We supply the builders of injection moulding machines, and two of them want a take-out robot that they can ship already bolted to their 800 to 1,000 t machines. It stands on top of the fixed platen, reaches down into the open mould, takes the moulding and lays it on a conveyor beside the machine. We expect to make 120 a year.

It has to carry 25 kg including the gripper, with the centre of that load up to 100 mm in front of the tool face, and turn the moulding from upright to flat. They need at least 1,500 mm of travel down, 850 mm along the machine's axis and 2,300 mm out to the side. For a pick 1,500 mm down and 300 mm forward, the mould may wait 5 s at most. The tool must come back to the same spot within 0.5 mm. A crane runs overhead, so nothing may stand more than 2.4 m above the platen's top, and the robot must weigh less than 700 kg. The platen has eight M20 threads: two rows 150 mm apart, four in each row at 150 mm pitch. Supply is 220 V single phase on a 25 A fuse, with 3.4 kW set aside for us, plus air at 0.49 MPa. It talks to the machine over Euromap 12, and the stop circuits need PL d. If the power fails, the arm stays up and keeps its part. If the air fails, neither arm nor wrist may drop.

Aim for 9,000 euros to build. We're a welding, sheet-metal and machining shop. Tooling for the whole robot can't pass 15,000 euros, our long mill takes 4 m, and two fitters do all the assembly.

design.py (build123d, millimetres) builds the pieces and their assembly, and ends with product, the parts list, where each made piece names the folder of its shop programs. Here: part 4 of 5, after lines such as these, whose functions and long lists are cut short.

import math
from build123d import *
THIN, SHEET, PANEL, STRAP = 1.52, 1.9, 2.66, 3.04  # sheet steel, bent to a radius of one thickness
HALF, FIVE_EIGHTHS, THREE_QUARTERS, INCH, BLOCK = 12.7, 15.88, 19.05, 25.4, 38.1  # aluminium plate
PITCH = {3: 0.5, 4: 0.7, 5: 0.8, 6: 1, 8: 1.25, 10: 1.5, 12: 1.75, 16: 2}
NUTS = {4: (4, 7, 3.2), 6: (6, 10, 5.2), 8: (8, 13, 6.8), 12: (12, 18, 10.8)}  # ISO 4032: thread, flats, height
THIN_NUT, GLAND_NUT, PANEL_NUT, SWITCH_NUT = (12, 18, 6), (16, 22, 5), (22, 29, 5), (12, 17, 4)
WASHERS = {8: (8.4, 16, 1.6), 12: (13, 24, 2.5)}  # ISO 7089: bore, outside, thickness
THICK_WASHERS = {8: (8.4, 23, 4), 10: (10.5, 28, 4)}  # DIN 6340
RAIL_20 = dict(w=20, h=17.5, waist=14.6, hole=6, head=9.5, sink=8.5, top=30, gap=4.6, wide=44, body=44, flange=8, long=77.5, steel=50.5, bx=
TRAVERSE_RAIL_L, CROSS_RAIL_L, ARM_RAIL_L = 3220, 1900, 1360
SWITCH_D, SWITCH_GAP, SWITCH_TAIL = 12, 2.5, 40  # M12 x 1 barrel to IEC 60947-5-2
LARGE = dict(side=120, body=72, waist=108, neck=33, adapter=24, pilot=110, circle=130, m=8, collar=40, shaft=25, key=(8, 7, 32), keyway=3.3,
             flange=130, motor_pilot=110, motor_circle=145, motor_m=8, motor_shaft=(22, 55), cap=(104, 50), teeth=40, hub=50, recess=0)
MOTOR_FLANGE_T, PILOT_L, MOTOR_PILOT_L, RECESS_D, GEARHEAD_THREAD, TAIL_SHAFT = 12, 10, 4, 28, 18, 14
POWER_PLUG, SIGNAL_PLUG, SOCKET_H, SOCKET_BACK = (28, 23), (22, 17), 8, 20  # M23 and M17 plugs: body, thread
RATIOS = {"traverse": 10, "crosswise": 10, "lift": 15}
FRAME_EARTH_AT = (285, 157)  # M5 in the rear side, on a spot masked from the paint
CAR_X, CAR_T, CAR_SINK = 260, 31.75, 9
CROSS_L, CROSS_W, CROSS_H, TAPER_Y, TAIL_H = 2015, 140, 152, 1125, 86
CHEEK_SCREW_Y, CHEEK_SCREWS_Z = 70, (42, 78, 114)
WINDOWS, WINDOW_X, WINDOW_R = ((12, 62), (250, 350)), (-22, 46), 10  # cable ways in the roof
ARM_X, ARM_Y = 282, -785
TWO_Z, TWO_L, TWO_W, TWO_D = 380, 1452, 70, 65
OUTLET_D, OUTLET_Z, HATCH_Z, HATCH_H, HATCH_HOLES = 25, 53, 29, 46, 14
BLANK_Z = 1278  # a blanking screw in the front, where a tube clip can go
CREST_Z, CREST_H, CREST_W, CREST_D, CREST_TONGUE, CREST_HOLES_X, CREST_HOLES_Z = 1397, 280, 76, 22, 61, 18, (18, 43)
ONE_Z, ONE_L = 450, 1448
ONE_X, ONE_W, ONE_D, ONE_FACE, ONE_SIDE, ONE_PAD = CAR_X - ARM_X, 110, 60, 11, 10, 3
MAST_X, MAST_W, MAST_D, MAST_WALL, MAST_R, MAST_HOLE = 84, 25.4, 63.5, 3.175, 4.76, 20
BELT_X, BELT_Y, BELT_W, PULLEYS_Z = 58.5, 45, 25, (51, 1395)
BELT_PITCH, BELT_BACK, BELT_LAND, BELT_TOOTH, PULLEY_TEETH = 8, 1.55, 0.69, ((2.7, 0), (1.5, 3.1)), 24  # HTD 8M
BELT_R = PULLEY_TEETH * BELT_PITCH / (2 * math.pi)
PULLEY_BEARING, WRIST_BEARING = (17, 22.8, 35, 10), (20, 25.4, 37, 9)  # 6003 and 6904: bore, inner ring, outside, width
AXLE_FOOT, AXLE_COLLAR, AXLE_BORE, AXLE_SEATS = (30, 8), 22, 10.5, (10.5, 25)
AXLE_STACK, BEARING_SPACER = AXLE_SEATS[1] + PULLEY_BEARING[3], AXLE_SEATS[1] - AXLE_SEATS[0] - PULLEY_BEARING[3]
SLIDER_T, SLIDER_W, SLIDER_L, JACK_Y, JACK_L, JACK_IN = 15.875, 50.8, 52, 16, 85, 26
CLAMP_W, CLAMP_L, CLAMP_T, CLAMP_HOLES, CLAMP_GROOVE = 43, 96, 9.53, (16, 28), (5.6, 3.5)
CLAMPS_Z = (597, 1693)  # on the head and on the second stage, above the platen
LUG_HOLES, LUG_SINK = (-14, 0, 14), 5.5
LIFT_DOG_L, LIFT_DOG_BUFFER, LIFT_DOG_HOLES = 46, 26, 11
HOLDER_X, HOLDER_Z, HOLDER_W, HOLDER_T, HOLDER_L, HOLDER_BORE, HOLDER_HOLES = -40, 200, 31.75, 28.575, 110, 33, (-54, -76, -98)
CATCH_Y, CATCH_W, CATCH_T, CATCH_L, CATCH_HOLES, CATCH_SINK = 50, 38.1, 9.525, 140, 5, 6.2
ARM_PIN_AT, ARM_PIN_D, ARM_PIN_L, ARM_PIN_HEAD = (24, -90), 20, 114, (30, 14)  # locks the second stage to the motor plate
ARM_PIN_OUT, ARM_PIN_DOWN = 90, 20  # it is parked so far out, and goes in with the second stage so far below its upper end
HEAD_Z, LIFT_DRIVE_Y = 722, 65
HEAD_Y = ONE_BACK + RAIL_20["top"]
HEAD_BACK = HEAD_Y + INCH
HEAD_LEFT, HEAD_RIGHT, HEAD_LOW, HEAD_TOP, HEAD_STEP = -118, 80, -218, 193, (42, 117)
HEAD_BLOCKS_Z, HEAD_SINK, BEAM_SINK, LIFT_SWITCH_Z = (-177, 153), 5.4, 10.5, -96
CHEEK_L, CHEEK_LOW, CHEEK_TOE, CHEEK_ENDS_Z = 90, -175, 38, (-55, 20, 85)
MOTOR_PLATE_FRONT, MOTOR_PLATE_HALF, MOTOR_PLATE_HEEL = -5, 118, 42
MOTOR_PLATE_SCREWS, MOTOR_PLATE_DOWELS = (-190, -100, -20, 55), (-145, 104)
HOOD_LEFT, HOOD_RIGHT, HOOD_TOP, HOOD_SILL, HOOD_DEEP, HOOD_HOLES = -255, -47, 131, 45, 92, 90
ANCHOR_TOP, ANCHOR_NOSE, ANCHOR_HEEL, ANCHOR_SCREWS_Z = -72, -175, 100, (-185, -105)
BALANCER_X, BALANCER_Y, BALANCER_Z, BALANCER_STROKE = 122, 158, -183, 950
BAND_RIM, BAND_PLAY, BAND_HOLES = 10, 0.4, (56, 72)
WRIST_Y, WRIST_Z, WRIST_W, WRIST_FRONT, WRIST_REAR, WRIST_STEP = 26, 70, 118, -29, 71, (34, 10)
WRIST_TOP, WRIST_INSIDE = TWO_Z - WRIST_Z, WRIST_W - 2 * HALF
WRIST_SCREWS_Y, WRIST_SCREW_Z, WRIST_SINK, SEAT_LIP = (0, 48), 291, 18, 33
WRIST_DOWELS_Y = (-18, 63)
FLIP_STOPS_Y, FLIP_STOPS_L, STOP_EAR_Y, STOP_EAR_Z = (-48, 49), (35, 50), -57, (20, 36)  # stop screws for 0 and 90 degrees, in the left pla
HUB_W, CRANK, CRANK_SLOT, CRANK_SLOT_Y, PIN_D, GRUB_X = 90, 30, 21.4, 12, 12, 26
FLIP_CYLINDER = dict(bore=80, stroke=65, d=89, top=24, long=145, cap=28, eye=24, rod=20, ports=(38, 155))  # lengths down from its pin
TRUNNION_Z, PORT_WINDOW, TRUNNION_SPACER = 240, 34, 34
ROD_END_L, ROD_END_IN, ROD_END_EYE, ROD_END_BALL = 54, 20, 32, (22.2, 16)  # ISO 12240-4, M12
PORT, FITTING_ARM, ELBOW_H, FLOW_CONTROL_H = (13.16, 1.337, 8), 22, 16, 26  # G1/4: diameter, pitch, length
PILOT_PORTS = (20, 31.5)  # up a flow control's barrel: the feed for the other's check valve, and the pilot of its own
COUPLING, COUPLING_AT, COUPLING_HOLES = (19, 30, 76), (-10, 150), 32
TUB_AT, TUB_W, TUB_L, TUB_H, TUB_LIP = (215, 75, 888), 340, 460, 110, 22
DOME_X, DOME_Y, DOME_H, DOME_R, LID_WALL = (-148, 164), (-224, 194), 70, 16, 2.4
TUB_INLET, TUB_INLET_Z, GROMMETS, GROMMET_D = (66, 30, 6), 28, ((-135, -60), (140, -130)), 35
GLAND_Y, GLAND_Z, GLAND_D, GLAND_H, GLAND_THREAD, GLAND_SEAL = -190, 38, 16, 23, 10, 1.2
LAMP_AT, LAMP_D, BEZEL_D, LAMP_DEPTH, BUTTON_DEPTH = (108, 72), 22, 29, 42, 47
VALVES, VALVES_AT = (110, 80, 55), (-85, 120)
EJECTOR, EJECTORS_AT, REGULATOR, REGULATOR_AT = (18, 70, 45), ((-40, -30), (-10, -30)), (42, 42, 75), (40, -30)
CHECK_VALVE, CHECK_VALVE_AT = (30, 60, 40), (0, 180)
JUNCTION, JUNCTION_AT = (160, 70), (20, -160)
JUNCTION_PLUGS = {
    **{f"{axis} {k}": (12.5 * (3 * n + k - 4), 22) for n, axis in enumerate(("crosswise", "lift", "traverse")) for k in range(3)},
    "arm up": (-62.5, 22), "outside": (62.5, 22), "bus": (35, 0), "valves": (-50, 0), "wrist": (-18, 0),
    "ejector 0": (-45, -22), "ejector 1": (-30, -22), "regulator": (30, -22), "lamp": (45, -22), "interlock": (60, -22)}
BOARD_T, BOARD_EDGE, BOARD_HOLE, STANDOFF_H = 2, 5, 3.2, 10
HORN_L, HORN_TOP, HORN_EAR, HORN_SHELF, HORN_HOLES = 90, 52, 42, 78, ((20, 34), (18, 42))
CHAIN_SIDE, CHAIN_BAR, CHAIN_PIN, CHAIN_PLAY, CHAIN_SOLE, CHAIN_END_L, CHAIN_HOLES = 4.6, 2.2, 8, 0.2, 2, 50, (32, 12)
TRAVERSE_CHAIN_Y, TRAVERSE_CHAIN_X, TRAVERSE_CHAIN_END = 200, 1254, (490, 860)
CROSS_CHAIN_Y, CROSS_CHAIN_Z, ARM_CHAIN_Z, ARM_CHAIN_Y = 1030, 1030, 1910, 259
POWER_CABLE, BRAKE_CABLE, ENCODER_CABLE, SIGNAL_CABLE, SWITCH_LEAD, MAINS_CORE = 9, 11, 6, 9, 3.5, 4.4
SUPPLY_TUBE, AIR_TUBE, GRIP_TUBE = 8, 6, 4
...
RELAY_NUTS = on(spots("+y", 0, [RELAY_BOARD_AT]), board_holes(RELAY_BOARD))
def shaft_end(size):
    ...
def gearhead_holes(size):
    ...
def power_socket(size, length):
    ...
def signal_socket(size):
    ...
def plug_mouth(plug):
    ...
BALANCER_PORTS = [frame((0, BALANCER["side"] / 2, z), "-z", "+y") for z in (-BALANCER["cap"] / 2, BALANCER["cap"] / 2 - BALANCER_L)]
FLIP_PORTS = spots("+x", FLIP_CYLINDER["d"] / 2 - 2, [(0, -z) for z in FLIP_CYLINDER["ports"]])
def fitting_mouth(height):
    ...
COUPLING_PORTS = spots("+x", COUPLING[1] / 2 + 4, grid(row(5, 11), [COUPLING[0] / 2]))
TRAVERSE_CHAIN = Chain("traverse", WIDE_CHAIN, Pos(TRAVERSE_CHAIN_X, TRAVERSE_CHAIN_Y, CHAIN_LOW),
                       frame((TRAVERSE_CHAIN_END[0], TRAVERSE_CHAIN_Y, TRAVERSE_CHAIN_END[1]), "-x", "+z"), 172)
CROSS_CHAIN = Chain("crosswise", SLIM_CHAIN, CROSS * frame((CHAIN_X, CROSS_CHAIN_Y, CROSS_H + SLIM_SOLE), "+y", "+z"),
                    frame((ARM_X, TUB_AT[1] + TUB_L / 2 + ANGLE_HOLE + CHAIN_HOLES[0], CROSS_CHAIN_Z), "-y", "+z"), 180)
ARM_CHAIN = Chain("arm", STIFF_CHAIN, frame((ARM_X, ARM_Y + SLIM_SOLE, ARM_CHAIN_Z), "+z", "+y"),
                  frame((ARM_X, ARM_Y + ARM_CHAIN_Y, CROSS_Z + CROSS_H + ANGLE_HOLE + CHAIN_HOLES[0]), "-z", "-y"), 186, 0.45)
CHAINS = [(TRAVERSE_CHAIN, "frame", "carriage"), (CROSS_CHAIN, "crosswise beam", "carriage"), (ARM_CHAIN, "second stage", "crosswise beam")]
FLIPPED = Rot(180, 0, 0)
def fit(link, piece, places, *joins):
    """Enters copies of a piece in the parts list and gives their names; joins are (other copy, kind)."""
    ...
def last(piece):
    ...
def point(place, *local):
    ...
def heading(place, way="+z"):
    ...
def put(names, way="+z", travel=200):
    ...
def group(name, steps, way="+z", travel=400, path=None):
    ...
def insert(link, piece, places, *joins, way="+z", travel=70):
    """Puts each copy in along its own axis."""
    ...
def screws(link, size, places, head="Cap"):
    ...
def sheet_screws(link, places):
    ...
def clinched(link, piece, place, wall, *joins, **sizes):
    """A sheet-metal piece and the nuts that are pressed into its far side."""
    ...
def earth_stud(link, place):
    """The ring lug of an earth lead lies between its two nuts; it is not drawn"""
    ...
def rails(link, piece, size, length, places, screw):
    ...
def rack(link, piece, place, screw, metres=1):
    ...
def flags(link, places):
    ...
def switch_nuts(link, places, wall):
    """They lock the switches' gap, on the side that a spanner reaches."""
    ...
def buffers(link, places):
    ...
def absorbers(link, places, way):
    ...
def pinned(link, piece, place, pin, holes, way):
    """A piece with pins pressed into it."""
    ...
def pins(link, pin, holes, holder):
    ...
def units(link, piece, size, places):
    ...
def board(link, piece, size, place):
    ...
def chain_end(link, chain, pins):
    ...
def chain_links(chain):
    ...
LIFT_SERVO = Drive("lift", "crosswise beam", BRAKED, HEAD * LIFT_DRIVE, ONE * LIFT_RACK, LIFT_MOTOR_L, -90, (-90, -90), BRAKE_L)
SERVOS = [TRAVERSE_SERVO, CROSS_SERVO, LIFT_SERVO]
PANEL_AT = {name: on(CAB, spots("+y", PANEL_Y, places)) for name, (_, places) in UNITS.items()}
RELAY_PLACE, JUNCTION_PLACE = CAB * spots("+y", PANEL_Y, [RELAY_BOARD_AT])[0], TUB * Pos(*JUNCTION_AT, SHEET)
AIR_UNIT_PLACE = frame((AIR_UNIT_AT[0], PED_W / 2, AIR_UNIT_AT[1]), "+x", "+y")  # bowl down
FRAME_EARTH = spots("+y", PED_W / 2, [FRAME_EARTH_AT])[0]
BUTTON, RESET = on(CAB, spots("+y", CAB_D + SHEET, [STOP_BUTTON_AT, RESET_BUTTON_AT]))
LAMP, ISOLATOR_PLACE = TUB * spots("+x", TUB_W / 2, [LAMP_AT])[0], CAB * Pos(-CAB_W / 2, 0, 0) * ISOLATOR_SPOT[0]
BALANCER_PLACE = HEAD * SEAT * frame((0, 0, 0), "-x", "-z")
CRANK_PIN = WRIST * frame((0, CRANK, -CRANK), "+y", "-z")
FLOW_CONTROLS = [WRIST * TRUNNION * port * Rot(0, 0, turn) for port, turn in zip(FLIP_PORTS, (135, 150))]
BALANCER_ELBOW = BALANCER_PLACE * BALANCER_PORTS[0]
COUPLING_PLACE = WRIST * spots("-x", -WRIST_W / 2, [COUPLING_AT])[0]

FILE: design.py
def build_head(link="crosswise beam"):
    blocks, band = on(HEAD, HEAD_BLOCKS), HEAD * Pos(BALANCER_X, BALANCER_Y, HEAD_STEP[1])
    return [
        *group("head", [
            *put(fit(link, "Head plate", HEAD)),
            *pins(link, "Dowel", on(HEAD, spots("-x", HEAD_LEFT, grid([HEAD_MID], MOTOR_PLATE_DOWELS)) + HEAD_PINS), "Head plate-1"),
            *insert(link, "Short switch", on(HEAD, LIFT_SWITCHES)),
            *switch_nuts(link, on(HEAD, LIFT_SWITCHES), INCH),
            *put(fit(link, "Arm block", blocks) + fit(link, "Belt anchor", HEAD * Pos(BELT_X, 0, 0)), "-y"),
            *screws(link, "M5x25", on(blocks, block_holes(RAIL_20, INCH - HEAD_SINK))),
            *screws(link, "M8x35", on(HEAD, spots("+y", HEAD_BACK - CAR_SINK, grid([BELT_X], ANCHOR_SCREWS_Z))))], "-y"),
        *screws(link, "M10x40", on(CROSS, spots("-y", BEAM_SINK - INCH, CROSS_ENDS))),
        *[put(fit(link, "Cheek", HEAD * Pos(x, HEAD_BACK, 0)), way)[0] for x, way in zip(CHEEKS_X, ("-x", "+x"))],
        *screws(link, "M8x30", [CROSS * spot for way, x in zip(("-x", "+x"), both(CROSS_W / 2 + FIVE_EIGHTHS)) for spot in spots(way, x, grid([CHEEK_SCREW_Y], CHEEK_SCREWS_Z))]),
        *screws(link, "M8x35", on(HEAD, spots("-y", HEAD_Y + CAR_SINK, grid(CHEEKS_X, CHEEK_ENDS_Z)))),
        *put(fit(link, "Balancer seat", HEAD * SEAT), "+x"),
        *screws(link, "M8x30", on(on(HEAD, SEAT_SCREWS), Pos(0, 0, HALF))),
        *put(fit(link, "Balancer", BALANCER_PLACE) + fit("first stage", "Balancer rod", BALANCER_PLACE)),
        *screws(link, "M6x25", on(BALANCER_PLACE, spots("+z", HALF, BALANCER_HOLES))),
        *put(fit(link, "Balancer band", band), "+x"),
        *screws(link, "M6x25", on(HEAD, spots("+z", HEAD_STEP[1] + HALF, grid(BAND_HOLES, [HEAD_MID])))),
        *insert(link, "Elbow", BALANCER_ELBOW),
        *insert(link, "Silencer", BALANCER_PLACE * BALANCER_PORTS[1] * Rot(0, 0, 180))]


def build_pulley(name, axle, link="first stage"):
    """A pulley on two ball bearings; its axle is clamped to the mast's wall by the slider inside."""
    def bearing(z, way):
        place = axle * Pos(0, 0, z)
        return put(fit(link, "Pulley bearing inner", place) + fit(name, "Pulley bearing outer", place, (last("Pulley"), "press")), way)

    end = axle * Pos(0, 0, AXLE_STACK)
    return [
        *group(name, [
            *put(fit(name, "Pulley", axle)),
            *bearing(AXLE_SEATS[0], "+x"),
            *put(fit(link, "Pulley axle", axle), "+x"),
            *insert(link, "Bearing spacer", axle * Pos(0, 0, AXLE_SEATS[1] - BEARING_SPACER)),
            *bearing(AXLE_SEATS[1], "-x")], "-x"),
        *insert(link, "Thick washer M10", end),
        *screws(link, "M10x55", end * Pos(0, 0, THICK_WASHERS[10][2]), "Button")]


def build_telescope(one="first stage", two="second stage"):
    blocks, upper, lower, hoist = on(ONE, ONE_BLOCKS), ONE * DROP_STOP, ONE * LIFT_STOP, ONE_L + 200
    fixed, moving = [spots(way, ARM_Y + y, [(ARM_X + BELT_X, z)])[0] for way, y, z in zip(("-y", "+y"), both(BELT_LAND - BELT_R, BELT_Y), CLAMPS_Z)]
    return [
        *group("first stage", [
            *put(fit(one, "First stage", ONE)),
            *put(fit(one, "Arm block", blocks), "-y"),
            *insert(one, "Cap screw M5x16", on(blocks, block_holes(RAIL_20, ONE_FACE))),
            *rails(one, "Arm rail", RAIL_20, ARM_RAIL_L, on(ONE, ONE_RAILS), "M5x20"),
            *rack(one, "Rack", ONE * LIFT_RACK, "M6x25"),
            *flags(one, on(ONE, LIFT_FLAGS)),
            *put(fit(one, "Absorber holder", ONE * HOLDER), "-y"),
            *screws(one, "M8x30", on(ONE * HOLDER, spots("-y", CAR_SINK - HOLDER_T / 2, grid([0], HOLDER_HOLES)))),
            *absorbers(one, [ONE * ARM_ABSORBER], "+z"),
            *pinned(one, "Drop stop", upper, "Shear pin", spots("-x", 0, DROP_PIN), "+x"),
            *screws(one, "M8x60", on(upper, spots("+x", LIFT_DOG_L, DROP_SCREWS))),
            *buffers(one, [upper * Pos(LIFT_DOG_BUFFER, 0, 0)])], "+z", hoist),
        *group("lift stop", put(fit(one, "Lift stop", lower)) + buffers(one, [lower * Pos(LIFT_DOG_BUFFER, 0, 0)]), "-z", 60),
        *screws(one, "M6x60", on(lower, spots("+x", LIFT_DOG_L, LIFT_DOG_SCREWS))),
        *group("belt mast", [
            *put(fit(one, "Belt mast", ONE * Pos(MAST_X + MAST_W / 2, BELT_Y, 0))),
            *insert(one, "Slider", ONE * Pos(SLIDER_X, BELT_Y, PULLEYS_Z[0]) * FLIPPED, travel=100),
            *build_pulley("lower pulley", ONE * AXLES[0]),
            *group("tensioner", [
                *put(fit(one, "Slider", ONE * Pos(SLIDER_X, BELT_Y, PULLEYS_Z[1]))),
                *insert(one, "Tension rod", on(ONE, spots("+z", PULLEYS_Z[1] + 2 + JACK_L, JACKS))),
                *insert(one, "Nut M6", on(ONE, spots("+z", PULLEYS_Z[1] + SLIDER_L / 2, JACKS)))], travel=100),
            *build_pulley("upper pulley", ONE * AXLES[1]),
            {"put": fit(one, "Belt", ONE * frame((BELT_X, BELT_Y, sum(PULLEYS_Z) / 2), "+y", "+x")), "in_place": "threaded"},
            *put(fit(two, "Belt lug", TWO * LUG), "-y"),
            {"put": fit(two, "Belt clamp", moving), "path": [[0, 10, 0], [-60, 0, 0]]},
            {"put": fit(two, "Cap screw M5x20", on(moving, spots("+z", CLAMP_T, CLAMP_SCREWS))), "path": [[0, 22, 0], [-60, 0, 0]]},
            *put(fit(one, "Slider spacer", on(ONE, spots("+z", 0, JACKS))), "-z"),
            *put(fit(one, "Bottom plate", ONE * Pos(0, 0, -HALF)), "-z"),
            *screws(one, "M6x60", on(ONE, spots("-z", -HALF, JACKS)))], path=[[0, 0, -30], [0, -300, 0]]),
        *screws(one, "M6x30", on(ONE, spots("-z", -HALF, ONE_SCREWS))),
        *insert(one, "Balancer nut", on(ONE, spots("-z", -HALF, [(BALANCER_X, BALANCER_Y)]))),
        *put(fit(one, "Top plate", ONE * Pos(0, 0, ONE_L))),
        *screws(one, "M6x30", on(ONE, spots("+z", ONE_L + HALF, ONE_SCREWS))),
        *insert(one, "Nut M6", on(ONE, spots("+z", ONE_L + HALF, JACKS))),
        *insert(one, "Nut M6", on(ONE, spots("+z", ONE_L + HALF + NUTS[6][2], JACKS))),
        {"put": fit("crosswise beam", "Belt clamp", fixed), "path": [[0, -10, 0], [-100, 0, 0]]},
        {"put": fit("crosswise beam", "Cap screw M5x20", on(fixed, spots("+z", CLAMP_T, CLAMP_SCREWS))), "path": [[0, -22, 0], [-100, 0, 0]]},
        *group("second stage", [
            *put(fit(two, "Second stage", TWO)),
            *rails(two, "Arm rail", RAIL_20, ARM_RAIL_L, [TWO * TWO_RAIL], "M5x20"),
            *flags(two, [TWO * ARM_FLAG]),
            *put(fit(two, "Catch", TWO * CATCH), "-x"),
            *screws(two, "M6x16", on(TWO * CATCH, spots("-x", CATCH_SINK - CATCH_T, CATCH_SCREWS))),
            *group("crest", clinched(two, "Chain crest", TWO * Pos(0, 0, CREST_Z), STRAP, M5=CREST_NUTS), "-y"),
            *screws(two, "M6x16", on(TWO * Pos(0, 0, CREST_Z), spots("-y", -STRAP, CREST_SCREWS))),
            *chain_end(two, ARM_CHAIN, False)], "+z", hoist),
        *screws(two, "M5x50", on(TWO * LUG, spots("+x", CLAMP_W / 2 - LUG_SINK, grid([-HALF / 2], LUG_HOLES)))),
        *put(fit(two, "Hatch", TWO * Pos(TWO_W / 2, 0, 0)), "+x", 30),
        *sheet_screws(two, on(TWO, spots("+x", TWO_W / 2 + THIN, HATCH_SCREWS) + spots("-y", 0, [(0, BLANK_Z)])))]


def build_lift_drive(link="crosswise beam"):
    hood = HEAD * Pos(0, MOTOR_PLATE_FRONT, 0)
    return [
        *group("lift drive", [
            *put(fit(link, "Motor plate", HEAD * Pos(HEAD_LEFT, 0, 0))),
            *insert(link, "Arm switch", on(HEAD, ARM_SWITCH)),
            *switch_nuts(link, on(HEAD, ARM_SWITCH), THREE_QUARTERS),
            *insert(link, "Arm pin", HEAD * ARM_PIN * Pos(0, 0, ARM_PIN_OUT)),
            *insert(link, "Set screw M6x10", on(HEAD, on(ARM_PIN_SCREW, Pos(0, 0, ARM_PIN_D / 2 + 10 - MOTOR_PLATE_HALF - ARM_PIN_AT[1]))), travel=30),
            *LIFT_SERVO.gearhead(),
            *screws(link, "M8x25", on(LIFT_SERVO.place, spots("-z", LARGE["m"] + 0.5 - THREE_QUARTERS, square(LARGE["circle"])))),
            *LIFT_SERVO.pinion(teeth_first=True),
            *LIFT_SERVO.servo()], "-x"),
        *screws(link, "M8x35", on(HEAD, spots("-x", HEAD_LEFT - THREE_QUARTERS, grid([HEAD_MID], MOTOR_PLATE_SCREWS)))),
        *LIFT_SERVO.plugs(),
        *put(fit(link, "Pinion hood", hood), "-y"),
        *sheet_screws(link, on(hood, spots("-y", -THIN, grid([HEAD_LEFT - THREE_QUARTERS / 2], both(HOOD_HOLES)))))]


def build_wrist(link="second stage"):
    def sides(half, points):
        return [WRIST * spot for way, x in zip(("-x", "+x"), both(half)) for spot in spots(way, x, points)]

    cylinder, plates = WRIST * TRUNNION, ("Left wrist plate", "Right wrist plate")
    left, right = [WRIST * Pos(x, 0, 0) for x in both((WRIST_W - HALF) / 2)]
    return [
        *pinned(link, "Wrist block", WRIST * Pos(0, 0, WRIST_TOP), "Dowel", on(Pos(0, -WRIST_Y, 0), spots("+z", 0, TWO_DOWELS)), "-z"),
        *screws(link, "M6x35", on(TWO, spots("-z", WRIST_SINK - BLOCK, TWO_SCREWS))),
        *group("wrist", [
            *put(fit("flip cylinder", "Flip cylinder", cylinder) + fit("flip rod", "Flip rod", cylinder)),
            *put(fit("flip cylinder", "Reed switch", [cylinder * Pos(0, 0, z) for z in REEDS_Z], ("Flip cylinder-1", "clamp")), "-z"),
            *group("rod end", put(fit("flip rod", "Rod end", CRANK_PIN) + fit("flip", "Rod end ball", CRANK_PIN))
                   + put(fit("flip rod", "Rod end nut", CRANK_PIN * Pos(0, 0, ROD_END_IN - ROD_END_L))), "-z"),
            *put(fit("flip", "Flip block", WRIST), "-y"),
            *put(fit("flip", "Washer M12", sides(ROD_END_BALL[1] / 2, [(CRANK, -CRANK)])), "+y"),
            *put(fit("flip", "Crank pin", WRIST * frame((-HUB_W / 2, CRANK, -CRANK), "+y", "+x"), ("Flip block-1", "press")), "+x"),
            *put(fit(link, "Trunnion pin", cylinder * Rot(0, 90, 0)), "+x"),
            *insert(link, "Trunnion spacer", sides(WRIST_INSIDE / 2 - TRUNNION_SPACER, [(CRANK, TRUNNION_Z)])),
            *group("left wrist plate", [
                *put(fit(link, plates[0], left)),
                *insert(link, "Nut M8", on(left, spots("-z", WRIST_STEP[1], [(0, FLIP_STOPS_Y[1])]))),
                *[step for length, place in zip(FLIP_STOPS_L, FLIP_STOPS) for step in screws(link, f"M8x{length}", left * place, "Hexagon")],
                *insert(link, "Nut M8", on(left, spots("+z", STOP_EAR_Z[1], [(0, FLIP_STOPS_Y[0])])))], "-x"),
            *put(fit(link, plates[1], right), "+x"),
            *insert(link, "Thick washer M8", sides(WRIST_W / 2, [(CRANK, TRUNNION_Z)])),
            *screws(link, "M8x16", sides(WRIST_W / 2 + THICK_WASHERS[8][2], [(CRANK, TRUNNION_Z)]), "Button"),
            *put(fit("flip", "Wrist shaft", WRIST * Rot(0, 90, 0)), "+x"),
            *[put(fit("flip", "Wrist bearing inner", place, ("Wrist shaft-1", "press")) + fit(link, "Wrist bearing outer", place, (f"{plate}-1", "press")), heading(place))[0]
              for plate, place in zip(plates, sides(WRIST_W / 2 - WRIST_BEARING[3], [(0, 0)]))],
            *insert("flip", "Circlip", sides(WRIST_W / 2 + 0.05, [(0, 0)]), ("Wrist shaft-1", "snap")),
            *screws("flip", "M6x10", WRIST * GRUB * Pos(0, 0, WRIST_BEARING[0] / 2 + 10), "Set"),
            *insert("flip cylinder", "Flow control", FLOW_CONTROLS),
            *insert(link, "Tool coupling", COUPLING_PLACE),
            *screws(link, "M4x30", on(WRIST, spots("-x", -WRIST_W / 2 - COUPLING[0], COUPLING_SCREWS)))], "-z"),
        *screws(link, "M8x30", sides(WRIST_W / 2, grid(WRIST_SCREWS_Y, [WRIST_SCREW_Z]))),
        *[step for y in WRIST_DOWELS_Y for plate, hole in zip(plates, sides(WRIST_INSIDE / 2, [(y, WRIST_SCREW_Z)])) for step in pins(link, "Dowel", hole, f"{plate}-1")]]


def panel_part(link, name, place):
    return (put(fit(link, f"{name} body", place) + fit(link, f"{name} head", place), heading(place))
            + insert(link, f"{name} nut", place * Pos(0, 0, -SHEET) * FLIPPED, travel=BUTTON_DEPTH))


def build_housing(link="carriage"):
    under_lips = [hole * Pos(0, 0, -SHEET) * FLIPPED for hole in on(TUB, LID_NUTS)]
    return [
        *group("housing", [
            *clinched(link, "Housing tub", TUB, SHEET, M4=TUB_NUTS, M3=JUNCTION_NUTS),
            *[{"put": fit(link, "Clinch nut M4", nut, ("Housing tub-1", "press")), "path": [[0, 0, -10], [-x / 4, -y / 4, 0], [0, 0, 40]]} for nut, (x, y) in zip(under_lips, LID_SCREWS)],
            *insert(link, "Grommet", on(TUB, spots("+z", SHEET, GROMMETS)), ("Housing tub-1", "snap")),
            *insert(link, "Window grommet", on(TUB, spots("+x", TUB_W / 2, [(TRAVERSE_CHAIN_Y - TUB_AT[1], TUB_INLET_Z)])), ("Housing tub-1", "snap")),
            *[step for name, (size, places) in zip(("Valve island", "Ejector", "Balance regulator", "Check valve"), TUB_UNITS)
              for step in units(link, name, size, on(TUB, spots("+z", SHEET, places)))],
            *board(link, "Junction board", JUNCTION, JUNCTION_PLACE),
            *panel_part(link, "Lamp", LAMP),
            *group("horn", clinched(link, "Chain horn", TUB * HORN, STRAP, M5=HORN_NUTS), "+x"),
            *sheet_screws(link, on(TUB * HORN, spots("+x", STRAP, grid(*HORN_HOLES)))),
            *chain_end(link, TRAVERSE_CHAIN, True),
            *group("housing angle", clinched(link, "Chain angle", TUB * TUB_ANGLE, STRAP, M5=ANGLE_NUTS), "+y"),
            *sheet_screws(link, on(TUB * TUB_ANGLE, spots("+z", STRAP, ANGLE_SCREWS))),
            *chain_end(link, CROSS_CHAIN, True)]),
        *screws(link, "M6x16", on(TUB, spots("+z", SHEET, TUB_SCREWS)))]


def build_cabinet(link="frame"):
    shell, wall = ("Cabinet shell-1", "weld"), CAB * Pos(-CAB_W / 2, 0, 0)
    over_lip = [[0, 0, 2 * CAB_LIP], [0, CAB_D, 0]]
    return [
        *group("cabinet", [
            *clinched(link, "Cabinet shell", CAB, SHEET, M4=SHELL_NUTS, M5=STANDOFF_NUTS),
            *group("connector wall", clinched(link, "Connector wall", wall, SHEET, shell, M4=CONNECTOR_NUTS), "-x"),
            *put(fit(link, "Cable wall", CAB * Pos(CAB_W / 2 - SHEET, 0, 0), shell), "+x"),
            *insert(link, "Window grommet", spots("+x", CAB_AT[0] + CAB_W / 2, [(TRAVERSE_CHAIN_Y, CHAIN_LOW)]), ("Cable wall-1", "snap")),
            *earth_stud(link, on(wall, spots("-x", 0, [WALL_EARTH_AT]))),
            *[step for name, (size, at, _) in CONNECTORS.items() for step in units(link, name, size, on(wall, spots("-x", 0, [at])))],
            *insert(link, "Panel standoff", on(CAB, STANDOFF_NUTS)),
            {"put": fit(link, "Braking resistor", on(CAB, RESISTORS)), "path": over_lip},
            {"put": fit(link, "Cap screw M4x8", on(on(CAB, RESISTORS), ear_holes(RESISTOR, EAR_T))), "path": over_lip}], "+y"),
        *insert(link, "Washer M8", on(CAB, spots("+y", SHEET, CAB_BOLTS))),
        *screws(link, "M8x16", on(CAB, spots("+y", SHEET + WASHERS[8][2], CAB_BOLTS)), "Button"),
        *group("mounting panel", [
            *clinched(link, "Mounting panel", CAB * Pos(0, PANEL_Y, 0), PANEL, M4=PANEL_NUTS, M3=RELAY_NUTS),
            *screws(link, "M4x8", on(CAB, spots("+y", PANEL_Y, [EARTH_AT]))),
            *board(link, "Relay board", RELAY_BOARD, RELAY_PLACE),
            *[step for name, (size, _) in UNITS.items() for step in units(link, name, size, PANEL_AT[name])]], "+y"),
        *screws(link, "M5x10", on(CAB, spots("+y", PANEL_Y, PANEL_SCREWS))),
        {"put": fit(link, "Fan", on(wall, spots("+x", SHEET, [FAN_AT]))), "path": [[5, 0, 0], [0, CAB_D, 0]]},
        *screws(link, "M4x35", on(wall, spots("-x", 0, FAN_SCREWS))),
        *insert(link, "Lock nut", on(wall, spots("+x", SHEET + FAN_T, FAN_SCREWS)), travel=12),
        {"put": fit(link, "Isolator", ISOLATOR_PLACE), "path": [[15, 0, 0], [0, CAB_D, 0]]},
        *insert(link, "Isolator handle", ISOLATOR_PLACE),
        *screws(link, "M4x12", on(ISOLATOR_PLACE, spots("+z", ISOLATOR_PLATE[2], ISOLATOR_SCREWS))),
        *screws(link, "M5x10", FRAME_EARTH),
        *units(link, "Air unit", AIR_UNIT, [AIR_UNIT_PLACE])]


def close_covers():
    door = CAB * Pos(0, CAB_D, 0)
    return [
        *[step for chain, _, _ in CHAINS for step in chain_links(chain)],
        *group("lid", put(fit("carriage", "Housing lid", LID)) + insert("carriage", "Gland seal", LID * GLAND) + insert("carriage", "Gland", LID * GLAND * Pos(0, 0, GLAND_SEAL))
               + insert("carriage", "Gland nut", LID * GLAND * Pos(0, 0, -LID_WALL) * FLIPPED)),
        *sheet_screws("carriage", on(LID, spots("+z", LID_WALL, LID_SCREWS))),
        *group("door", put(fit("frame", "Cabinet door", door)) + panel_part("frame", "Stop button", BUTTON) + panel_part("frame", "Reset button", RESET)
               + earth_stud("frame", on(door, spots("+y", SHEET, [EARTH_AT]))), "+y"),
        *sheet_screws("frame", on(door, spots("+y", SHEET, DOOR_SCREWS)))]

# ======================================================================== Cables and tubes

CABLE, TUBE, DARK_TUBE, WIRE, EARTH = "black rubber", "#2a5f9e plastic", "#16263f plastic", "grey plastic", "green plastic"
LIVE, NEUTRAL = "brown plastic", "blue plastic"
WIDE_LANES = {  # across the traverse chain, and toward the inside of its bend
    "traverse power": (-24.8, 0), "crosswise power": (-15.6, 0), "lift power": (-5.4, 0), "air": (4.3, 0), "interlock": (10.5, 7),
    "lift encoder": (11.5, 0), "traverse encoder": (17.6, -3.3), "crosswise encoder": (17.6, 3.3), "bus": (24.8, 0)}
SLIM_LANES = {  # and the same in the crosswise chain
    "lift power": (-13.8, -4.2), "lift encoder": (-16.2, 4.3), "balancer": (-4.2, -5.6),
    "lift 0": (-8.7, 2), "lift 1": (-6.5, 6), "lift 2": (-4.5, 1.5), "arm up": (-10.6, 6.2)}


def at(place, *points):
    return [(place * Pos(*p)).position for p in points]


def leaving(mouth, length):
    return at(mouth, (0, 0, 0), (0, 0, length))


def beside(corners, offset):
    """The corners of a line that keeps an offset from a bundle's middle."""
    offset, ways = Vector(offset), [(b - a).normalized() for a, b in zip(corners, corners[1:])]
    line = [corners[0] + offset]
    for corner, before, after in zip(corners[1:], ways, ways[1:] + ways[-1:]):
        mitre = (before + after).normalized()
        line.append(corner + offset - before * (offset.dot(mitre) / before.dot(mitre)))
        offset -= mitre * (2 * offset.dot(mitre))
    return line


def laid(link, d, corners):
    """Stations along a line through the corners, which are rounded to four diameters where there is room."""
    legs = [b - a for a, b in zip(corners, corners[1:])]
    wanted = [0] + [4 * d * math.tan(math.radians(a.get_angle(b)) / 2) for a, b in zip(legs, legs[1:])] + [0]
    room = [1] + [min(1, leg.length / (a + b + 1e-6)) for leg, a, b in zip(legs, wanted, wanted[1:])] + [1]
    cut = [length * min(a, b) for length, a, b in zip(wanted, room, room[1:])]
    stations = []
    for corner, leg, a, b in zip(corners, legs, cut, cut[1:]):
        way = leg.normalized()
        stations += [(link, corner + way * along, way) for along in ([a, leg.length - b] if leg.length - a - b > 1 else [a if b else leg.length])]
    return stations


def in_chain(chain, across, inward):
    return [(link, *at(place, (chain.size[0] / 2, across, inward)), Vector(heading(place, "+x"))) for link, place in zip(chain.links, chain.places)]


def backward(stations):
    return [(link, spot, -way) for link, spot, way in stations[::-1]]


def cable(d, finish, stations):
    return {"d": d, "finish": finish, "through": [[link, [round(v, 2) for v in spot], [round(v, 4) for v in way]] for link, spot, way in stations]}


def lead(link, d, finish, corners):
    return cable(d, finish, laid(link, d, corners))


def over_plug(name, height):
    """From a plug of the junction board up to that height above the housing's floor."""
    return at(JUNCTION_PLACE, (*JUNCTION_PLUGS[name], STANDOFF_H + BOARD_T), (*JUNCTION_PLUGS[name], height - SHEET))


def over_unit(size, place, x, end, height):
    """From a terminal strip of a unit in the housing up to that height."""
    spot = (place[0] + x, place[1] + end * (size[1] / 2 - TERMINAL_EDGE))
    return at(TUB, (*spot, SHEET + size[2]), (*spot, height))


def traverse_run(d, y, z, source, onward):
    """From the cabinet along the traverse chain into the housing; y and z are the line's place in the chain."""
    inlet = TUB * Pos(TUB_W / 2, TRAVERSE_CHAIN_Y - TUB_AT[1], TUB_INLET_Z)
    rise = beside(at(TRAVERSE_CHAIN.end, (CHAIN_END_L / 2, 0, 0), (CHAIN_END_L + 14, 0, 0)) + at(inlet, (10, 0, 0), (-10, 0, 0)), (0, y, -z))
    return laid("frame", d, source + at(TRAVERSE_CHAIN.start, (-CHAIN_END_L / 2, y, z))) + in_chain(TRAVERSE_CHAIN, y, z) + laid("carriage", d, rise[:-1] + onward)


def to_cabinet_window(x, level, y, z):
    """From a place on the panel, under the servo drives, to the cabinet's window."""
    y, wall, run = TRAVERSE_CHAIN_Y - CAB_AT[1] + y, CAB_W / 2 - 36 - z, z - 29
    return at(CAB, (x, y, level), (x, y, run), (wall, y, run), (wall, y, CHAIN_LOW - CAB_AT[2] + z))


def from_cabinet(d, lane, unit, k, x, onward):
    """From the underside of a unit on the panel, along the traverse chain."""
    (_, height, _), (middle, level) = UNITS[unit][0], UNITS[unit][1][k]
    return traverse_run(d, *WIDE_LANES[lane], to_cabinet_window(middle + x, level - height / 2, *WIDE_LANES[lane]), onward)


def in_tub(lane, *corners):
    """Corners (x, z) in the housing, in line with a lane of the traverse chain; the first, at the level of the inlet, is given by x alone."""
    y, z = WIDE_LANES[lane]
    return at(TUB, *[(x, TRAVERSE_CHAIN_Y - TUB_AT[1] + y, level) for x, level in [(corners[0], TUB_INLET_Z - z), *corners[1:]]])


def to_cross_chain(x, z, y):
    """The last corner in the housing, and the mouth of the crosswise chain; x and z are the line's place in that chain."""
    return at(TUB, (ARM_X - TUB_AT[0] + x, y, CROSS_CHAIN_Z - TUB_AT[2] - z)) + at(CROSS_CHAIN.end, (CHAIN_END_L / 2, x, -z))


def crosswise_run(d, x, z, rise_y, onward):
    """Along the crosswise chain, through the duct and the beam, and up through the front window at rise_y."""
    roof, inside, window = CROSS_H + SLIM_SOLE, CROSS_H - 56, sum(WINDOWS[1]) / 2
    middle = at(CROSS, *[(CHAIN_X, y, level) for y, level in ((CROSS_CHAIN_Y - CHAIN_END_L / 2, roof), (window + 22, roof), (window - 48, inside), (rise_y, inside), (rise_y, roof))])
    return backward(in_chain(CROSS_CHAIN, -x, z)) + laid("crosswise beam", d, beside(middle, (x, 0, z))[:-1] + onward)


def head_run(d, x, z, height, onward):
    return crosswise_run(d, x, z, HEAD_LINES_Y, at(CROSS, (CHAIN_X + x, HEAD_LINES_Y + z, CROSS_H + height)) + onward)


def ending_on(link, stations):
    return stations[:-1] + [(link, *stations[-1][1:])]


def wrist_line(d, finish, u, z, source, onward, end="second stage"):
    """From the housing along both slim chains and down the second stage; u and z are the line's place in a round bundle."""
    x, top = BUNDLE_X + u, ARM_CHAIN_Z - TWO_Z
    down = at(TWO, (BUNDLE_X, SLIM_SOLE, top - CHAIN_END_L / 2), (BUNDLE_X, SLIM_SOLE, top - CHAIN_END_L), (BUNDLE_X, TWO_D / 2, TWO_L - 10),
              (BUNDLE_X, TWO_D / 2, TWO_L - 100), (0, TWO_D / 2, TWO_L - 200), (0, TWO_D / 2, OUTLET_Z), (0, -OUTLET_D, OUTLET_Z))
    return cable(d, finish, laid("carriage", d, source + to_cross_chain(x, z, 90)) + crosswise_run(d, x, z, ARM_CHAIN_Y - HEAD_BACK, at(ARM_CHAIN.end, (CHAIN_END_L / 2, x, -z)))
                 + backward(in_chain(ARM_CHAIN, x, -z)) + ending_on(end, laid("second stage", d, beside(down, (u, -z, 0)) + onward)))


def motor_cables():
    power, signal = [{d.axis: getattr(d, socket) * plug_mouth(plug) for d in SERVOS} for socket, plug in (("power", POWER_PLUG), ("signal", SIGNAL_PLUG))]
    (left, right), reach = [TUB * Pos(*grommet) for grommet in GROMMETS], lambda mouth, length: leaving(mouth, length)[::-1]

    def to_lift_motor(d, lane, terminal, turn_x, plug):
        x, z = SLIM_LANES[lane]
        onward = in_tub(lane, ARM_X - TUB_AT[0] + x) + to_cross_chain(x, z, TRAVERSE_CHAIN_Y - TUB_AT[1] + WIDE_LANES[lane][0])
        return cable(d, CABLE, from_cabinet(d, lane, "Servo drive", 2, terminal, onward) + head_run(d, x, z, 50, at(CROSS, (turn_x, HEAD_LINES_Y + z, CROSS_H + 50)) + plug))

    return [
        cable(POWER_CABLE, DARK_TUBE, from_cabinet(POWER_CABLE, "traverse power", "Servo drive", 0, -20, in_tub("traverse power", 122)
              + at(TUB, (122, -10, TUB_INLET_Z), (115, -110, 145)) + at(LID * GLAND, (0, 0, -47), (0, 0, 135)) + reach(power["traverse"], 55))),
        cable(POWER_CABLE, CABLE, from_cabinet(POWER_CABLE, "crosswise power", "Servo drive", 1, -20, in_tub("crosswise power", 30)
              + at(TUB, (30, 36, TUB_INLET_Z)) + at(left, (0, 96, 36), (0, 4, 36), (0, 17, -85)) + reach(power["crosswise"], 60))),
        to_lift_motor(BRAKE_CABLE, "lift power", -25, -220, reach(power["lift"], 90)),
        cable(ENCODER_CABLE, CABLE, from_cabinet(ENCODER_CABLE, "traverse encoder", "Servo drive", 0, 10, in_tub("traverse encoder", 138, (108, 52))
              + at(TUB, (108, -60, 52)) + at(right, (6, -6, 52), (6, -6, -35), (57, -18, -35)) + reach(signal["traverse"], 28))),
        cable(ENCODER_CABLE, CABLE, from_cabinet(ENCODER_CABLE, "crosswise encoder", "Servo drive", 1, 10, in_tub("crosswise encoder", 110, (78, 48))
              + at(TUB, (78, 52, 48)) + at(left, (-8, 112, 48), (-8, -3, 48), (-8, -3, -40), (-30, -30, -92)) + reach(signal["crosswise"], 30))),
        to_lift_motor(ENCODER_CABLE, "lift encoder", 5, -240, reach(signal["lift"], 100)),
        cable(SIGNAL_CABLE, CABLE, from_cabinet(SIGNAL_CABLE, "bus", "Controller", 0, 0, in_tub("bus", 130, (93, 66)) + at(TUB, (93, -90, 66)) + over_plug("bus", 66)[::-1]))]


def switch_leads():
    (left, right), tail = [TUB * Pos(*grommet) for grommet in GROMMETS], Pos(0, 0, -SWITCH_TAIL) * FLIPPED

    def from_head(name, height, onward):
        return cable(SWITCH_LEAD, CABLE, laid("carriage", SWITCH_LEAD, over_plug(name, 160) + to_cross_chain(*SLIM_LANES[name], 90)) + head_run(SWITCH_LEAD, *SLIM_LANES[name], height, onward))

    plug = (CAB.inverse() * RELAY_PLACE * Pos(*RELAY_PLUGS["interlock"], STANDOFF_H + BOARD_T)).position
    return [
        *[lead("carriage", SWITCH_LEAD, CABLE, leaving(CARRIAGE * TRAVERSE_SWITCHES[k] * tail, 30) + at(right, (-7, y, -110), (-7, y, 38 + y)) + over_plug(name, 38 + y)[::-1])
          for k, (name, y) in enumerate((("traverse 0", 3), ("traverse 1", -1), ("traverse 2", -5), ("outside", 7)))],
        *[lead("carriage", SWITCH_LEAD, CABLE, leaving(CARRIAGE * switch * tail, 22) + at(left, (4 * k - 1, -7, -35), (4 * k - 1, -7, 34 + 5 * k)) + over_plug(f"crosswise {k}", 34 + 5 * k)[::-1])
          for k, switch in enumerate(CROSS_SWITCHES_SET)],
        *[from_head(f"lift {k}", 60 + 4 * k, at(CROSS, (-40, HEAD_LINES_Y, CROSS_H + 60 + 4 * k), (-76, 100 + 4 * k, CROSS_H + 20), (-76, 100 + 4 * k, HEAD_Z + LIFT_SWITCH_Z - CROSS_Z))
                    + leaving(HEAD * switch * tail, 70)[::-1]) for k, switch in enumerate(LIFT_SWITCHES)],
        from_head("arm up", 22, at(CROSS, (-14, 76, CROSS_H + 22), (-130, 76, CROSS_H + 22)) + leaving(HEAD * ARM_SWITCH[0] * tail, 18)[::-1]),
        cable(4, CABLE, traverse_run(4, *WIDE_LANES["interlock"], at(CAB, plug) + to_cabinet_window(plug.X, plug.Z, *WIDE_LANES["interlock"]),
              in_tub("interlock", 140, (104, 14)) + at(TUB, (104, -40, 14), (100, -100, 76)) + over_plug("interlock", 76)[::-1]))]


def air_lines():
    valve, ports = lambda x, end, height: over_unit(VALVES, VALVES_AT, x, end, height), on(COUPLING_PLACE, COUPLING_PORTS)
    check = lambda x, end, height: over_unit(CHECK_VALVE, CHECK_VALVE_AT, x, end, height)

    def to_coupling(k):
        return at(WRIST, (-62, -48, WRIST_TOP + 48 - 7 * k), (-70, 59 - 6.5 * k, WRIST_TOP - 7 * k)) + leaving(ports[4 - k], 50 - 6.5 * k)[::-1]

    def pilot_tube(upper, lower, aside):
        """Between the flow controls of the flip cylinder, from that height on the upper one to that on the lower one."""
        (top, low), x = FLIP_CYLINDER["ports"], FLIP_PORTS[0].position.X
        return lead("flip cylinder", GRIP_TUBE, TUBE, at(WRIST * TRUNNION, (x + upper, 0, -top - 7.5), (x + upper, 0, -top - 22),
                    (x + (upper + lower) / 2, aside, -(top + low) / 2), (x + lower, 0, 22 - low), (x + lower, 0, 7.5 - low)))

    supply = at(AIR_UNIT_PLACE, (AIR_UNIT[0] / 2, 0, 30), (AIR_UNIT[0] / 2 + 35, 0, 30)) + at(TRAVERSE_CHAIN.start, (-124, *WIDE_LANES["air"]))
    return [
        cable(SUPPLY_TUBE, DARK_TUBE, traverse_run(SUPPLY_TUBE, *WIDE_LANES["air"], supply, in_tub("air", VALVES_AT[0] + VALVES[0] / 2))),
        *[lead("carriage", GRIP_TUBE, DARK_TUBE, valve(x, 1, height) + check(port, 1, height)[::-1]) for x, port, height in ((45, -7, 84), (25, 7, 94))],
        *[lead("carriage", AIR_TUBE, TUBE, valve(x, -1, 88) + over_unit(EJECTOR, place, 0, 1, 88)[::-1]) for x, place in zip((-40, -25), EJECTORS_AT)],
        lead("carriage", SUPPLY_TUBE, TUBE, valve(-10, -1, 108) + over_unit(REGULATOR, REGULATOR_AT, -10, 1, 108)[::-1]),
        cable(SUPPLY_TUBE, DARK_TUBE, laid("carriage", SUPPLY_TUBE, over_unit(REGULATOR, REGULATOR_AT, 10, 1, 147) + to_cross_chain(*SLIM_LANES["balancer"], 90))
              + head_run(SUPPLY_TUBE, *SLIM_LANES["balancer"], 28, at(CROSS, (96, HEAD_LINES_Y + 5, CROSS_H + 28), (100, 62, 60), (104, 40, -40)) + leaving(BALANCER_ELBOW * fitting_mouth(ELBOW_H), 28)[::-1])),
        wrist_line(AIR_TUBE, TUBE, 3.1, -5.4, valve(25, -1, 162), leaving(FLOW_CONTROLS[0] * fitting_mouth(FLOW_CONTROL_H), 80)[::-1], "flip cylinder"),
        wrist_line(AIR_TUBE, TUBE, 6.2, 0, valve(45, -1, 150), at(WRIST, (76, -44, 280), (80, -12, 200)) + leaving(FLOW_CONTROLS[1] * fitting_mouth(FLOW_CONTROL_H), 30)[::-1], "flip cylinder"),
        wrist_line(AIR_TUBE, DARK_TUBE, 3.1, 5.4, over_unit(EJECTOR, EJECTORS_AT[1], 3, -1, 130), to_coupling(0)),
        wrist_line(AIR_TUBE, DARK_TUBE, -3.1, 5.4, over_unit(EJECTOR, EJECTORS_AT[0], 3, -1, 122), to_coupling(1)),
        wrist_line(GRIP_TUBE, CABLE, 0, 0, over_plug("wrist", 150), to_coupling(2)),
        wrist_line(GRIP_TUBE, DARK_TUBE, -6.2, 0, check(7, -1, 160), to_coupling(3)),
        wrist_line(GRIP_TUBE, DARK_TUBE, -3.1, -5.4, check(-7, -1, 166), to_coupling(4)),
        pilot_tube(*PILOT_PORTS, 4),
        pilot_tube(*PILOT_PORTS[::-1], -4)]


def short_leads():
    reed = -FLIP_CYLINDER["d"] / 2 - 4.5
    return [
        lead("carriage", 5, WIRE, over_plug("valves", 100) + over_unit(VALVES, VALVES_AT, -49, -1, 100)[::-1]),
        *[lead("carriage", SWITCH_LEAD, WIRE, over_plug(f"ejector {k}", 70) + over_unit(EJECTOR, place, -4, -1, 70)[::-1]) for k, place in enumerate(EJECTORS_AT)],
        lead("carriage", SWITCH_LEAD, WIRE, over_plug("regulator", 98) + over_unit(REGULATOR, REGULATOR_AT, 0, -1, 98)[::-1]),
        lead("carriage", SWITCH_LEAD, WIRE, over_plug("lamp", 80) + leaving(LAMP * Pos(0, 0, -LAMP_DEPTH) * FLIPPED, 18)[::-1]),
        *[cable(3, CABLE, ending_on("flip cylinder", laid(
            "second stage", 3, at(COUPLING_PLACE, (-COUPLING[1] / 2, y, COUPLING[0] / 2), (-COUPLING[1] / 2 - 17, y, COUPLING[0] / 2))
            + at(WRIST, (-30, -42, TRUNNION_Z + z + 20)) + at(WRIST * TRUNNION, (0, reed, z + 27), (0, reed, z + 13))))) for z, y in zip(REEDS_Z, (-6, 6))]]


def terminal(unit, end, out, x=0, k=0):
    """From a terminal strip of a unit on the panel out to that distance."""
    _, height, depth = UNITS[unit][0]
    return at(PANEL_AT[unit][k], *[(x, -end * (height / 2 - TERMINAL_EDGE), z) for z in (depth, out)])


def relay_plug(name, out):
    return at(RELAY_PLACE, *[(*RELAY_PLUGS[name], z) for z in (STANDOFF_H + BOARD_T, out)])


def socket_back(name, out, z=0):
    return at(CAB, *[(x - CAB_W / 2, CONNECTORS[name][1][0], CONNECTORS[name][1][1] + z) for x in (0, out)])


def button_back(button, out, x=0):
    return leaving(button * Pos(x, 0, -BUTTON_DEPTH) * FLIPPED, out)


def wire(d, first, second, finish=WIRE):
    return lead("frame", d, finish, first + second[::-1])


def mains_wiring(aside, finish):
    """The live or the neutral core, which lies so far aside."""
    def pole(unit, end, out, x=0, k=0):
        return terminal(unit, end, out + aside, x + aside, k)

    def isolator(y, out):
        return at(ISOLATOR_PLACE, *[(aside, y, -SHEET - ISOLATOR[2] - z) for z in (0, out + aside)])

    return [wire(MAINS_CORE, first, second, finish) for first, second in [
        (socket_back("Mains inlet", 30 + aside, 5 + aside) + at(CAB, (30 + aside - CAB_W / 2, ISOLATOR_AT[0] + aside, -115)), isolator(15, 22)),
        (isolator(-15, 36), pole("Breaker", 1, 130)),
        (pole("Breaker", -1, 100), pole("Mains filter", -1, 100)),
        (pole("Mains filter", 1, 100, -15), pole("Supply breaker", 1, 100)),
        (pole("Mains filter", 1, 112, 10), pole("Contactor", 1, 112, -8)),
        (pole("Contactor", -1, 112), pole("Contactor", -1, 112, 0, 1)),
        (pole("Contactor", 1, 112, -8, 1), pole("Terminal block", -1, 112)),
        *[(pole("Terminal block", 1, 192 + 10 * k, x), pole("Servo drive", -1, 192 + 10 * k, -25, k)) for k, x in enumerate(row(3, 11))]]]


def safety_wiring():
    def safe(end, out, x):
        return terminal("Safety relay", end, out, x)

    return [
        wire(4, safe(1, 140, 18), terminal("Power supply", 1, 140, -1)),
        wire(4, safe(1, 160, 12), terminal("Controller", 1, 160)),
        wire(4, safe(1, 172, 6), button_back(RESET, 24)),
        wire(5, safe(1, 150, -17), button_back(BUTTON, 22)),
        wire(4, socket_back("Pendant socket", 22, 7) + at(CAB, (22 - CAB_W / 2, 150, 50), (-200, 170, 80)), button_back(BUTTON, 24, -6)),
        wire(6, safe(-1, 160, -10), socket_back("Machine connector", 60, 20)),
        wire(5, safe(-1, 142, -17) + at(CAB, (30 - CAB_W / 2, PANEL_Y + 142, 10)), socket_back("Fence socket", 30)),
        *[wire(4, safe(-1, 146 + 6 * k, 5 * k - 4), terminal("Contactor", 1, 146 + 6 * k, 12, k)) for k in range(2)],
        wire(4, safe(-1, 180, 6), relay_plug("safety", 180)),
        *[wire(4, safe(1, 188 - 4 * k, -1 - 5 * k) + at(CAB, (-150, PANEL_Y + 188 - 4 * k, 80 - 5 * k)), terminal("Servo drive", 1, 204 + 5 * k, 0, k)) for k in range(3)]]


def cabinet_wiring():
    def fan(z):
        return at(CAB, *[(SHEET + FAN_T - CAB_W / 2 + x, FAN_AT[0], FAN_AT[1] + z) for x in (0, 20)]) + at(CAB, (-216, PANEL_Y + 130, 156 + z))

    return [
        *[core for aside, finish in zip(both(2.5), (LIVE, NEUTRAL)) for core in mains_wiring(aside, finish)],
        wire(MAINS_CORE, socket_back("Mains inlet", 16, -8), at(CAB, *[(EARTH_AT[0], PANEL_Y + y, EARTH_AT[1]) for y in (4, 24)]), EARTH),
        wire(MAINS_CORE, at(CAB, (EARTH_AT[0], PANEL_Y + 4, EARTH_AT[1] - 2), (EARTH_AT[0], *WALL_EARTH_AT)), at(CAB, (10 - CAB_W / 2, *WALL_EARTH_AT)), EARTH),
        wire(MAINS_CORE, at(CAB, (EARTH_AT[0] + 2, PANEL_Y + 4, EARTH_AT[1]), (EARTH_AT[0] + 12, 60, -185), (-60, 170, -195)),  # with slack, to lift the door off
             at(CAB, *[(EARTH_AT[0], CAB_D + SHEET - y, EARTH_AT[1]) for y in (10, 45)]), EARTH),
        wire(MAINS_CORE, at(CAB, *[(x, *WALL_EARTH_AT) for x in (-2 - CAB_W / 2, FRAME_EARTH_AT[0] - CAB_AT[0])]), at(FRAME_EARTH, (0, 0, 5)), EARTH),
        *[wire(7, terminal("Servo drive", -1, 222, 25, k), leaving(CAB * place * Pos(0, RESISTOR[1] / 2 - TERMINAL_EDGE, RESISTOR[2]), 40), CABLE) for k, place in enumerate(RESISTORS)],
        wire(6.5, terminal("Supply breaker", -1, 140), terminal("Power supply", -1, 140, -8), CABLE),
        wire(4, terminal("Power supply", 1, 150, 10), terminal("Controller", 1, 150, -15)),
        *[wire(1.6, terminal("Power supply", 1, 130, z - 11), fan(z), finish) for z, finish in zip(both(3), ("red plastic", "black plastic"))],
        wire(4, terminal("Power supply", -1, 138, 10), relay_plug("supply", 130)),
        wire(5, terminal("Controller", 1, 195, 15), terminal("Servo drive", 1, 195, -20)),
        *[wire(5, terminal("Servo drive", 1, 195, 20, k), terminal("Servo drive", 1, 195, -20, k + 1)) for k in (0, 1)],
        wire(7, terminal("Controller", -1, 178, 15), relay_plug("controller", 172)),
        wire(5, terminal("Controller", -1, 170, -15) + at(CAB, (40 - CAB_W / 2, PANEL_Y + 170, -10)), socket_back("Pendant socket", 40)),
        wire(4, relay_plug("brake", 190), terminal("Servo drive", -1, 190, 5, 2)),
        wire(8, relay_plug("machine", 170), socket_back("Machine connector", 110, -15)),
        *safety_wiring()]


def belt_cords():
    """The tension cords in the belt: from the clamp on the head round each pulley to the clamp on the second stage."""
    def station(link, y, z, way):
        return link, (ARM_X + BELT_X, ARM_Y + BELT_Y + y, z), way

    return [cable(1, CABLE, [station("crosswise beam", BELT_R, CLAMPS_Z[0], (0, 0, up)), station("first stage", BELT_R, ONE_Z + z, (0, 0, up)),
                             station("first stage", 0, ONE_Z + z + up * BELT_R, (0, -1, 0)), station("first stage", -BELT_R, ONE_Z + z, (0, 0, -up)),
                             station("second stage", -BELT_R, CLAMPS_Z[1], (0, 0, -up))]) for z, up in zip(PULLEYS_Z, both(1))]


def lay_cables():
    return motor_cables() + switch_leads() + air_lines() + short_leads() + cabinet_wiring() + belt_cords()


# ======================================================================== Parts list

STEEL, SHEET_STEEL, PLATE, SECTION, C45 = "mild steel S235", "steel DC01", "aluminium 6061-T6", "aluminium 6063-T6", "steel C45"
WHITE, GREY, BLACK = "#eeeff4 paint", "#bcc2cb paint", "black paint"
NATURAL, DARK, BLACKED, OLIVE = "#9a9c9e anodised aluminium", "#45484c anodised aluminium", "black anodised aluminium", "#56534a anodised aluminium"
MADE = {
    (STEEL, WHITE): ["Foot", "Pedestal front", "Pedestal rear", "Belly", "Bulkhead", "Inner rib", "Middle rib", "Outer rib", "Traverse beam", "Beam end", "Front pad", "Rear pad",
                     "Outer front pad", "Outer rear pad", "Hoist boss", "Cabinet pad", "Belt mast"],
    (STEEL, "zinc steel"): ["Flag", "Zone bar", "Striker", "Slider", "Absorber holder", "Catch"],
    (SHEET_STEEL, WHITE): ["Chain tray", "Tail cover", "Pinion hood", "Hatch", "Chain crest"],
    (SHEET_STEEL, GREY): ["Housing tub", "Cabinet shell", "Connector wall", "Cable wall", "Cabinet door"],
    (SHEET_STEEL, BLACK): ["Cable duct", "Chain angle", "Chain horn"],
    ("galvanised steel DX51D", "zinc steel"): ["Mounting panel"],
    (SECTION, WHITE): ["Crosswise beam", "First stage", "Second stage"],
    (PLATE, WHITE): ["Cheek", "Balancer seat", "Balancer band", "Top plate", "Bottom plate", "Drop stop"],
    (PLATE, NATURAL): ["Traverse stop", "Traverse gearhead plate", "Crosswise gearhead plate", "Motor stand", "Pillar", "Motor plate", "Belt anchor", "Lift stop",
                       "Left wrist plate", "Right wrist plate"],
    (PLATE, DARK): ["Head plate"],
    (PLATE, BLACKED): ["Crosswise stop", "Belt clamp", "Belt lug"],
    (PLATE, OLIVE): ["Carriage plate", "Wrist block", "Flip block"],
    (C45, "blackened steel"): ["Large pinion", "Small pinion", "Pulley axle", "Wrist shaft", "Trunnion pin", "Arm pin"],
    ("ABS", "#bcc2cb plastic"): ["End cap", "Housing lid"],
    ("FR4", "green"): ["Relay board", "Junction board"]}
STANDARDS = {"Cap": "ISO4762", "Button": "ISO7380", "Countersunk": "ISO10642", "Set": "ISO4026", "Hexagon": "ISO4017"}


def threads(places, d, length, male=False, pitch=None):
    return [{"male": male, "d": d, "pitch": pitch or PITCH[d], "from": point(place), "to": point(place, 0, 0, -length)} for place in on(Pos(), places)]


def bought(name, material, finish, grams, *tapped, **more):
    return {"bought": name, "material": material, "finish": finish, "grams": grams, **({"threads": sum(tapped, [])} if tapped else {}), **more}


def guide_entries(name, size, length, kind, rating, rail_grams, block_grams):
    title = f"profile rail and carriage {kind}, {length} long, {rating} kN"
    return {f"{name} rail": bought(title, "bearing steel", "blackened steel", round(rail_grams * length)),
            f"{name} block": bought(title, "bearing steel", "blackened steel", block_grams, threads(block_holes(size), size["m"], size["deep"]))}


def drive_entries(drive, motor, gearhead_grams, motor_grams):
    size, name = drive.size, drive.name
    gearhead = f"planetary gearbox {size['side']}, {RATIOS[drive.axis]}:1, keyed input, keyed {size['shaft']} mm shaft, lip seals"
    plug_thread = lambda place, plug: threads(place * Pos(0, 0, SOCKET_H), plug[1], SOCKET_H, True, 1)
    entries = {
        f"{name} gearhead": bought(gearhead, "aluminium and steel", "#a4a8ac paint", gearhead_grams[0], threads(gearhead_holes(size), size["m"], GEARHEAD_THREAD)),
        f"{name} gearhead output": bought(gearhead, "steel", "ground steel", gearhead_grams[1], threads(Pos(0, 0, shaft_end(size)) * FLIPPED, size["end"], 2 * size["end"])),
        f"{name} gearhead input": bought(gearhead, "steel", "ground steel", gearhead_grams[2]),
        f"{name} stator": bought(motor, "aluminium and steel", BLACK, motor_grams[0], plug_thread(power_socket(size, drive.length), POWER_PLUG)),
        f"{name} rotor": bought(motor, "steel", "ground steel", motor_grams[1]),
        f"{name} encoder": bought(motor, "aluminium", BLACK, motor_grams[2], plug_thread(signal_socket(size), SIGNAL_PLUG))}
    if drive.brake:
        entries[f"{name} brake"] = bought(motor, "steel", BLACK, motor_grams[3])
    return entries


def panel_entries(name, title, depth, grams, colour="red"):
    return {f"{name} body": bought(title, "pa6", "black plastic", grams[0], threads(Pos(), LAMP_D, depth, True, 1.5)),
            f"{name} head": bought(title, "pc", f"{colour} plastic", grams[1]),
            f"{name} nut": bought(title, "pa6", "black plastic", 3, threads(Pos(0, 0, PANEL_NUT[2]), LAMP_D, PANEL_NUT[2], pitch=1.5))}
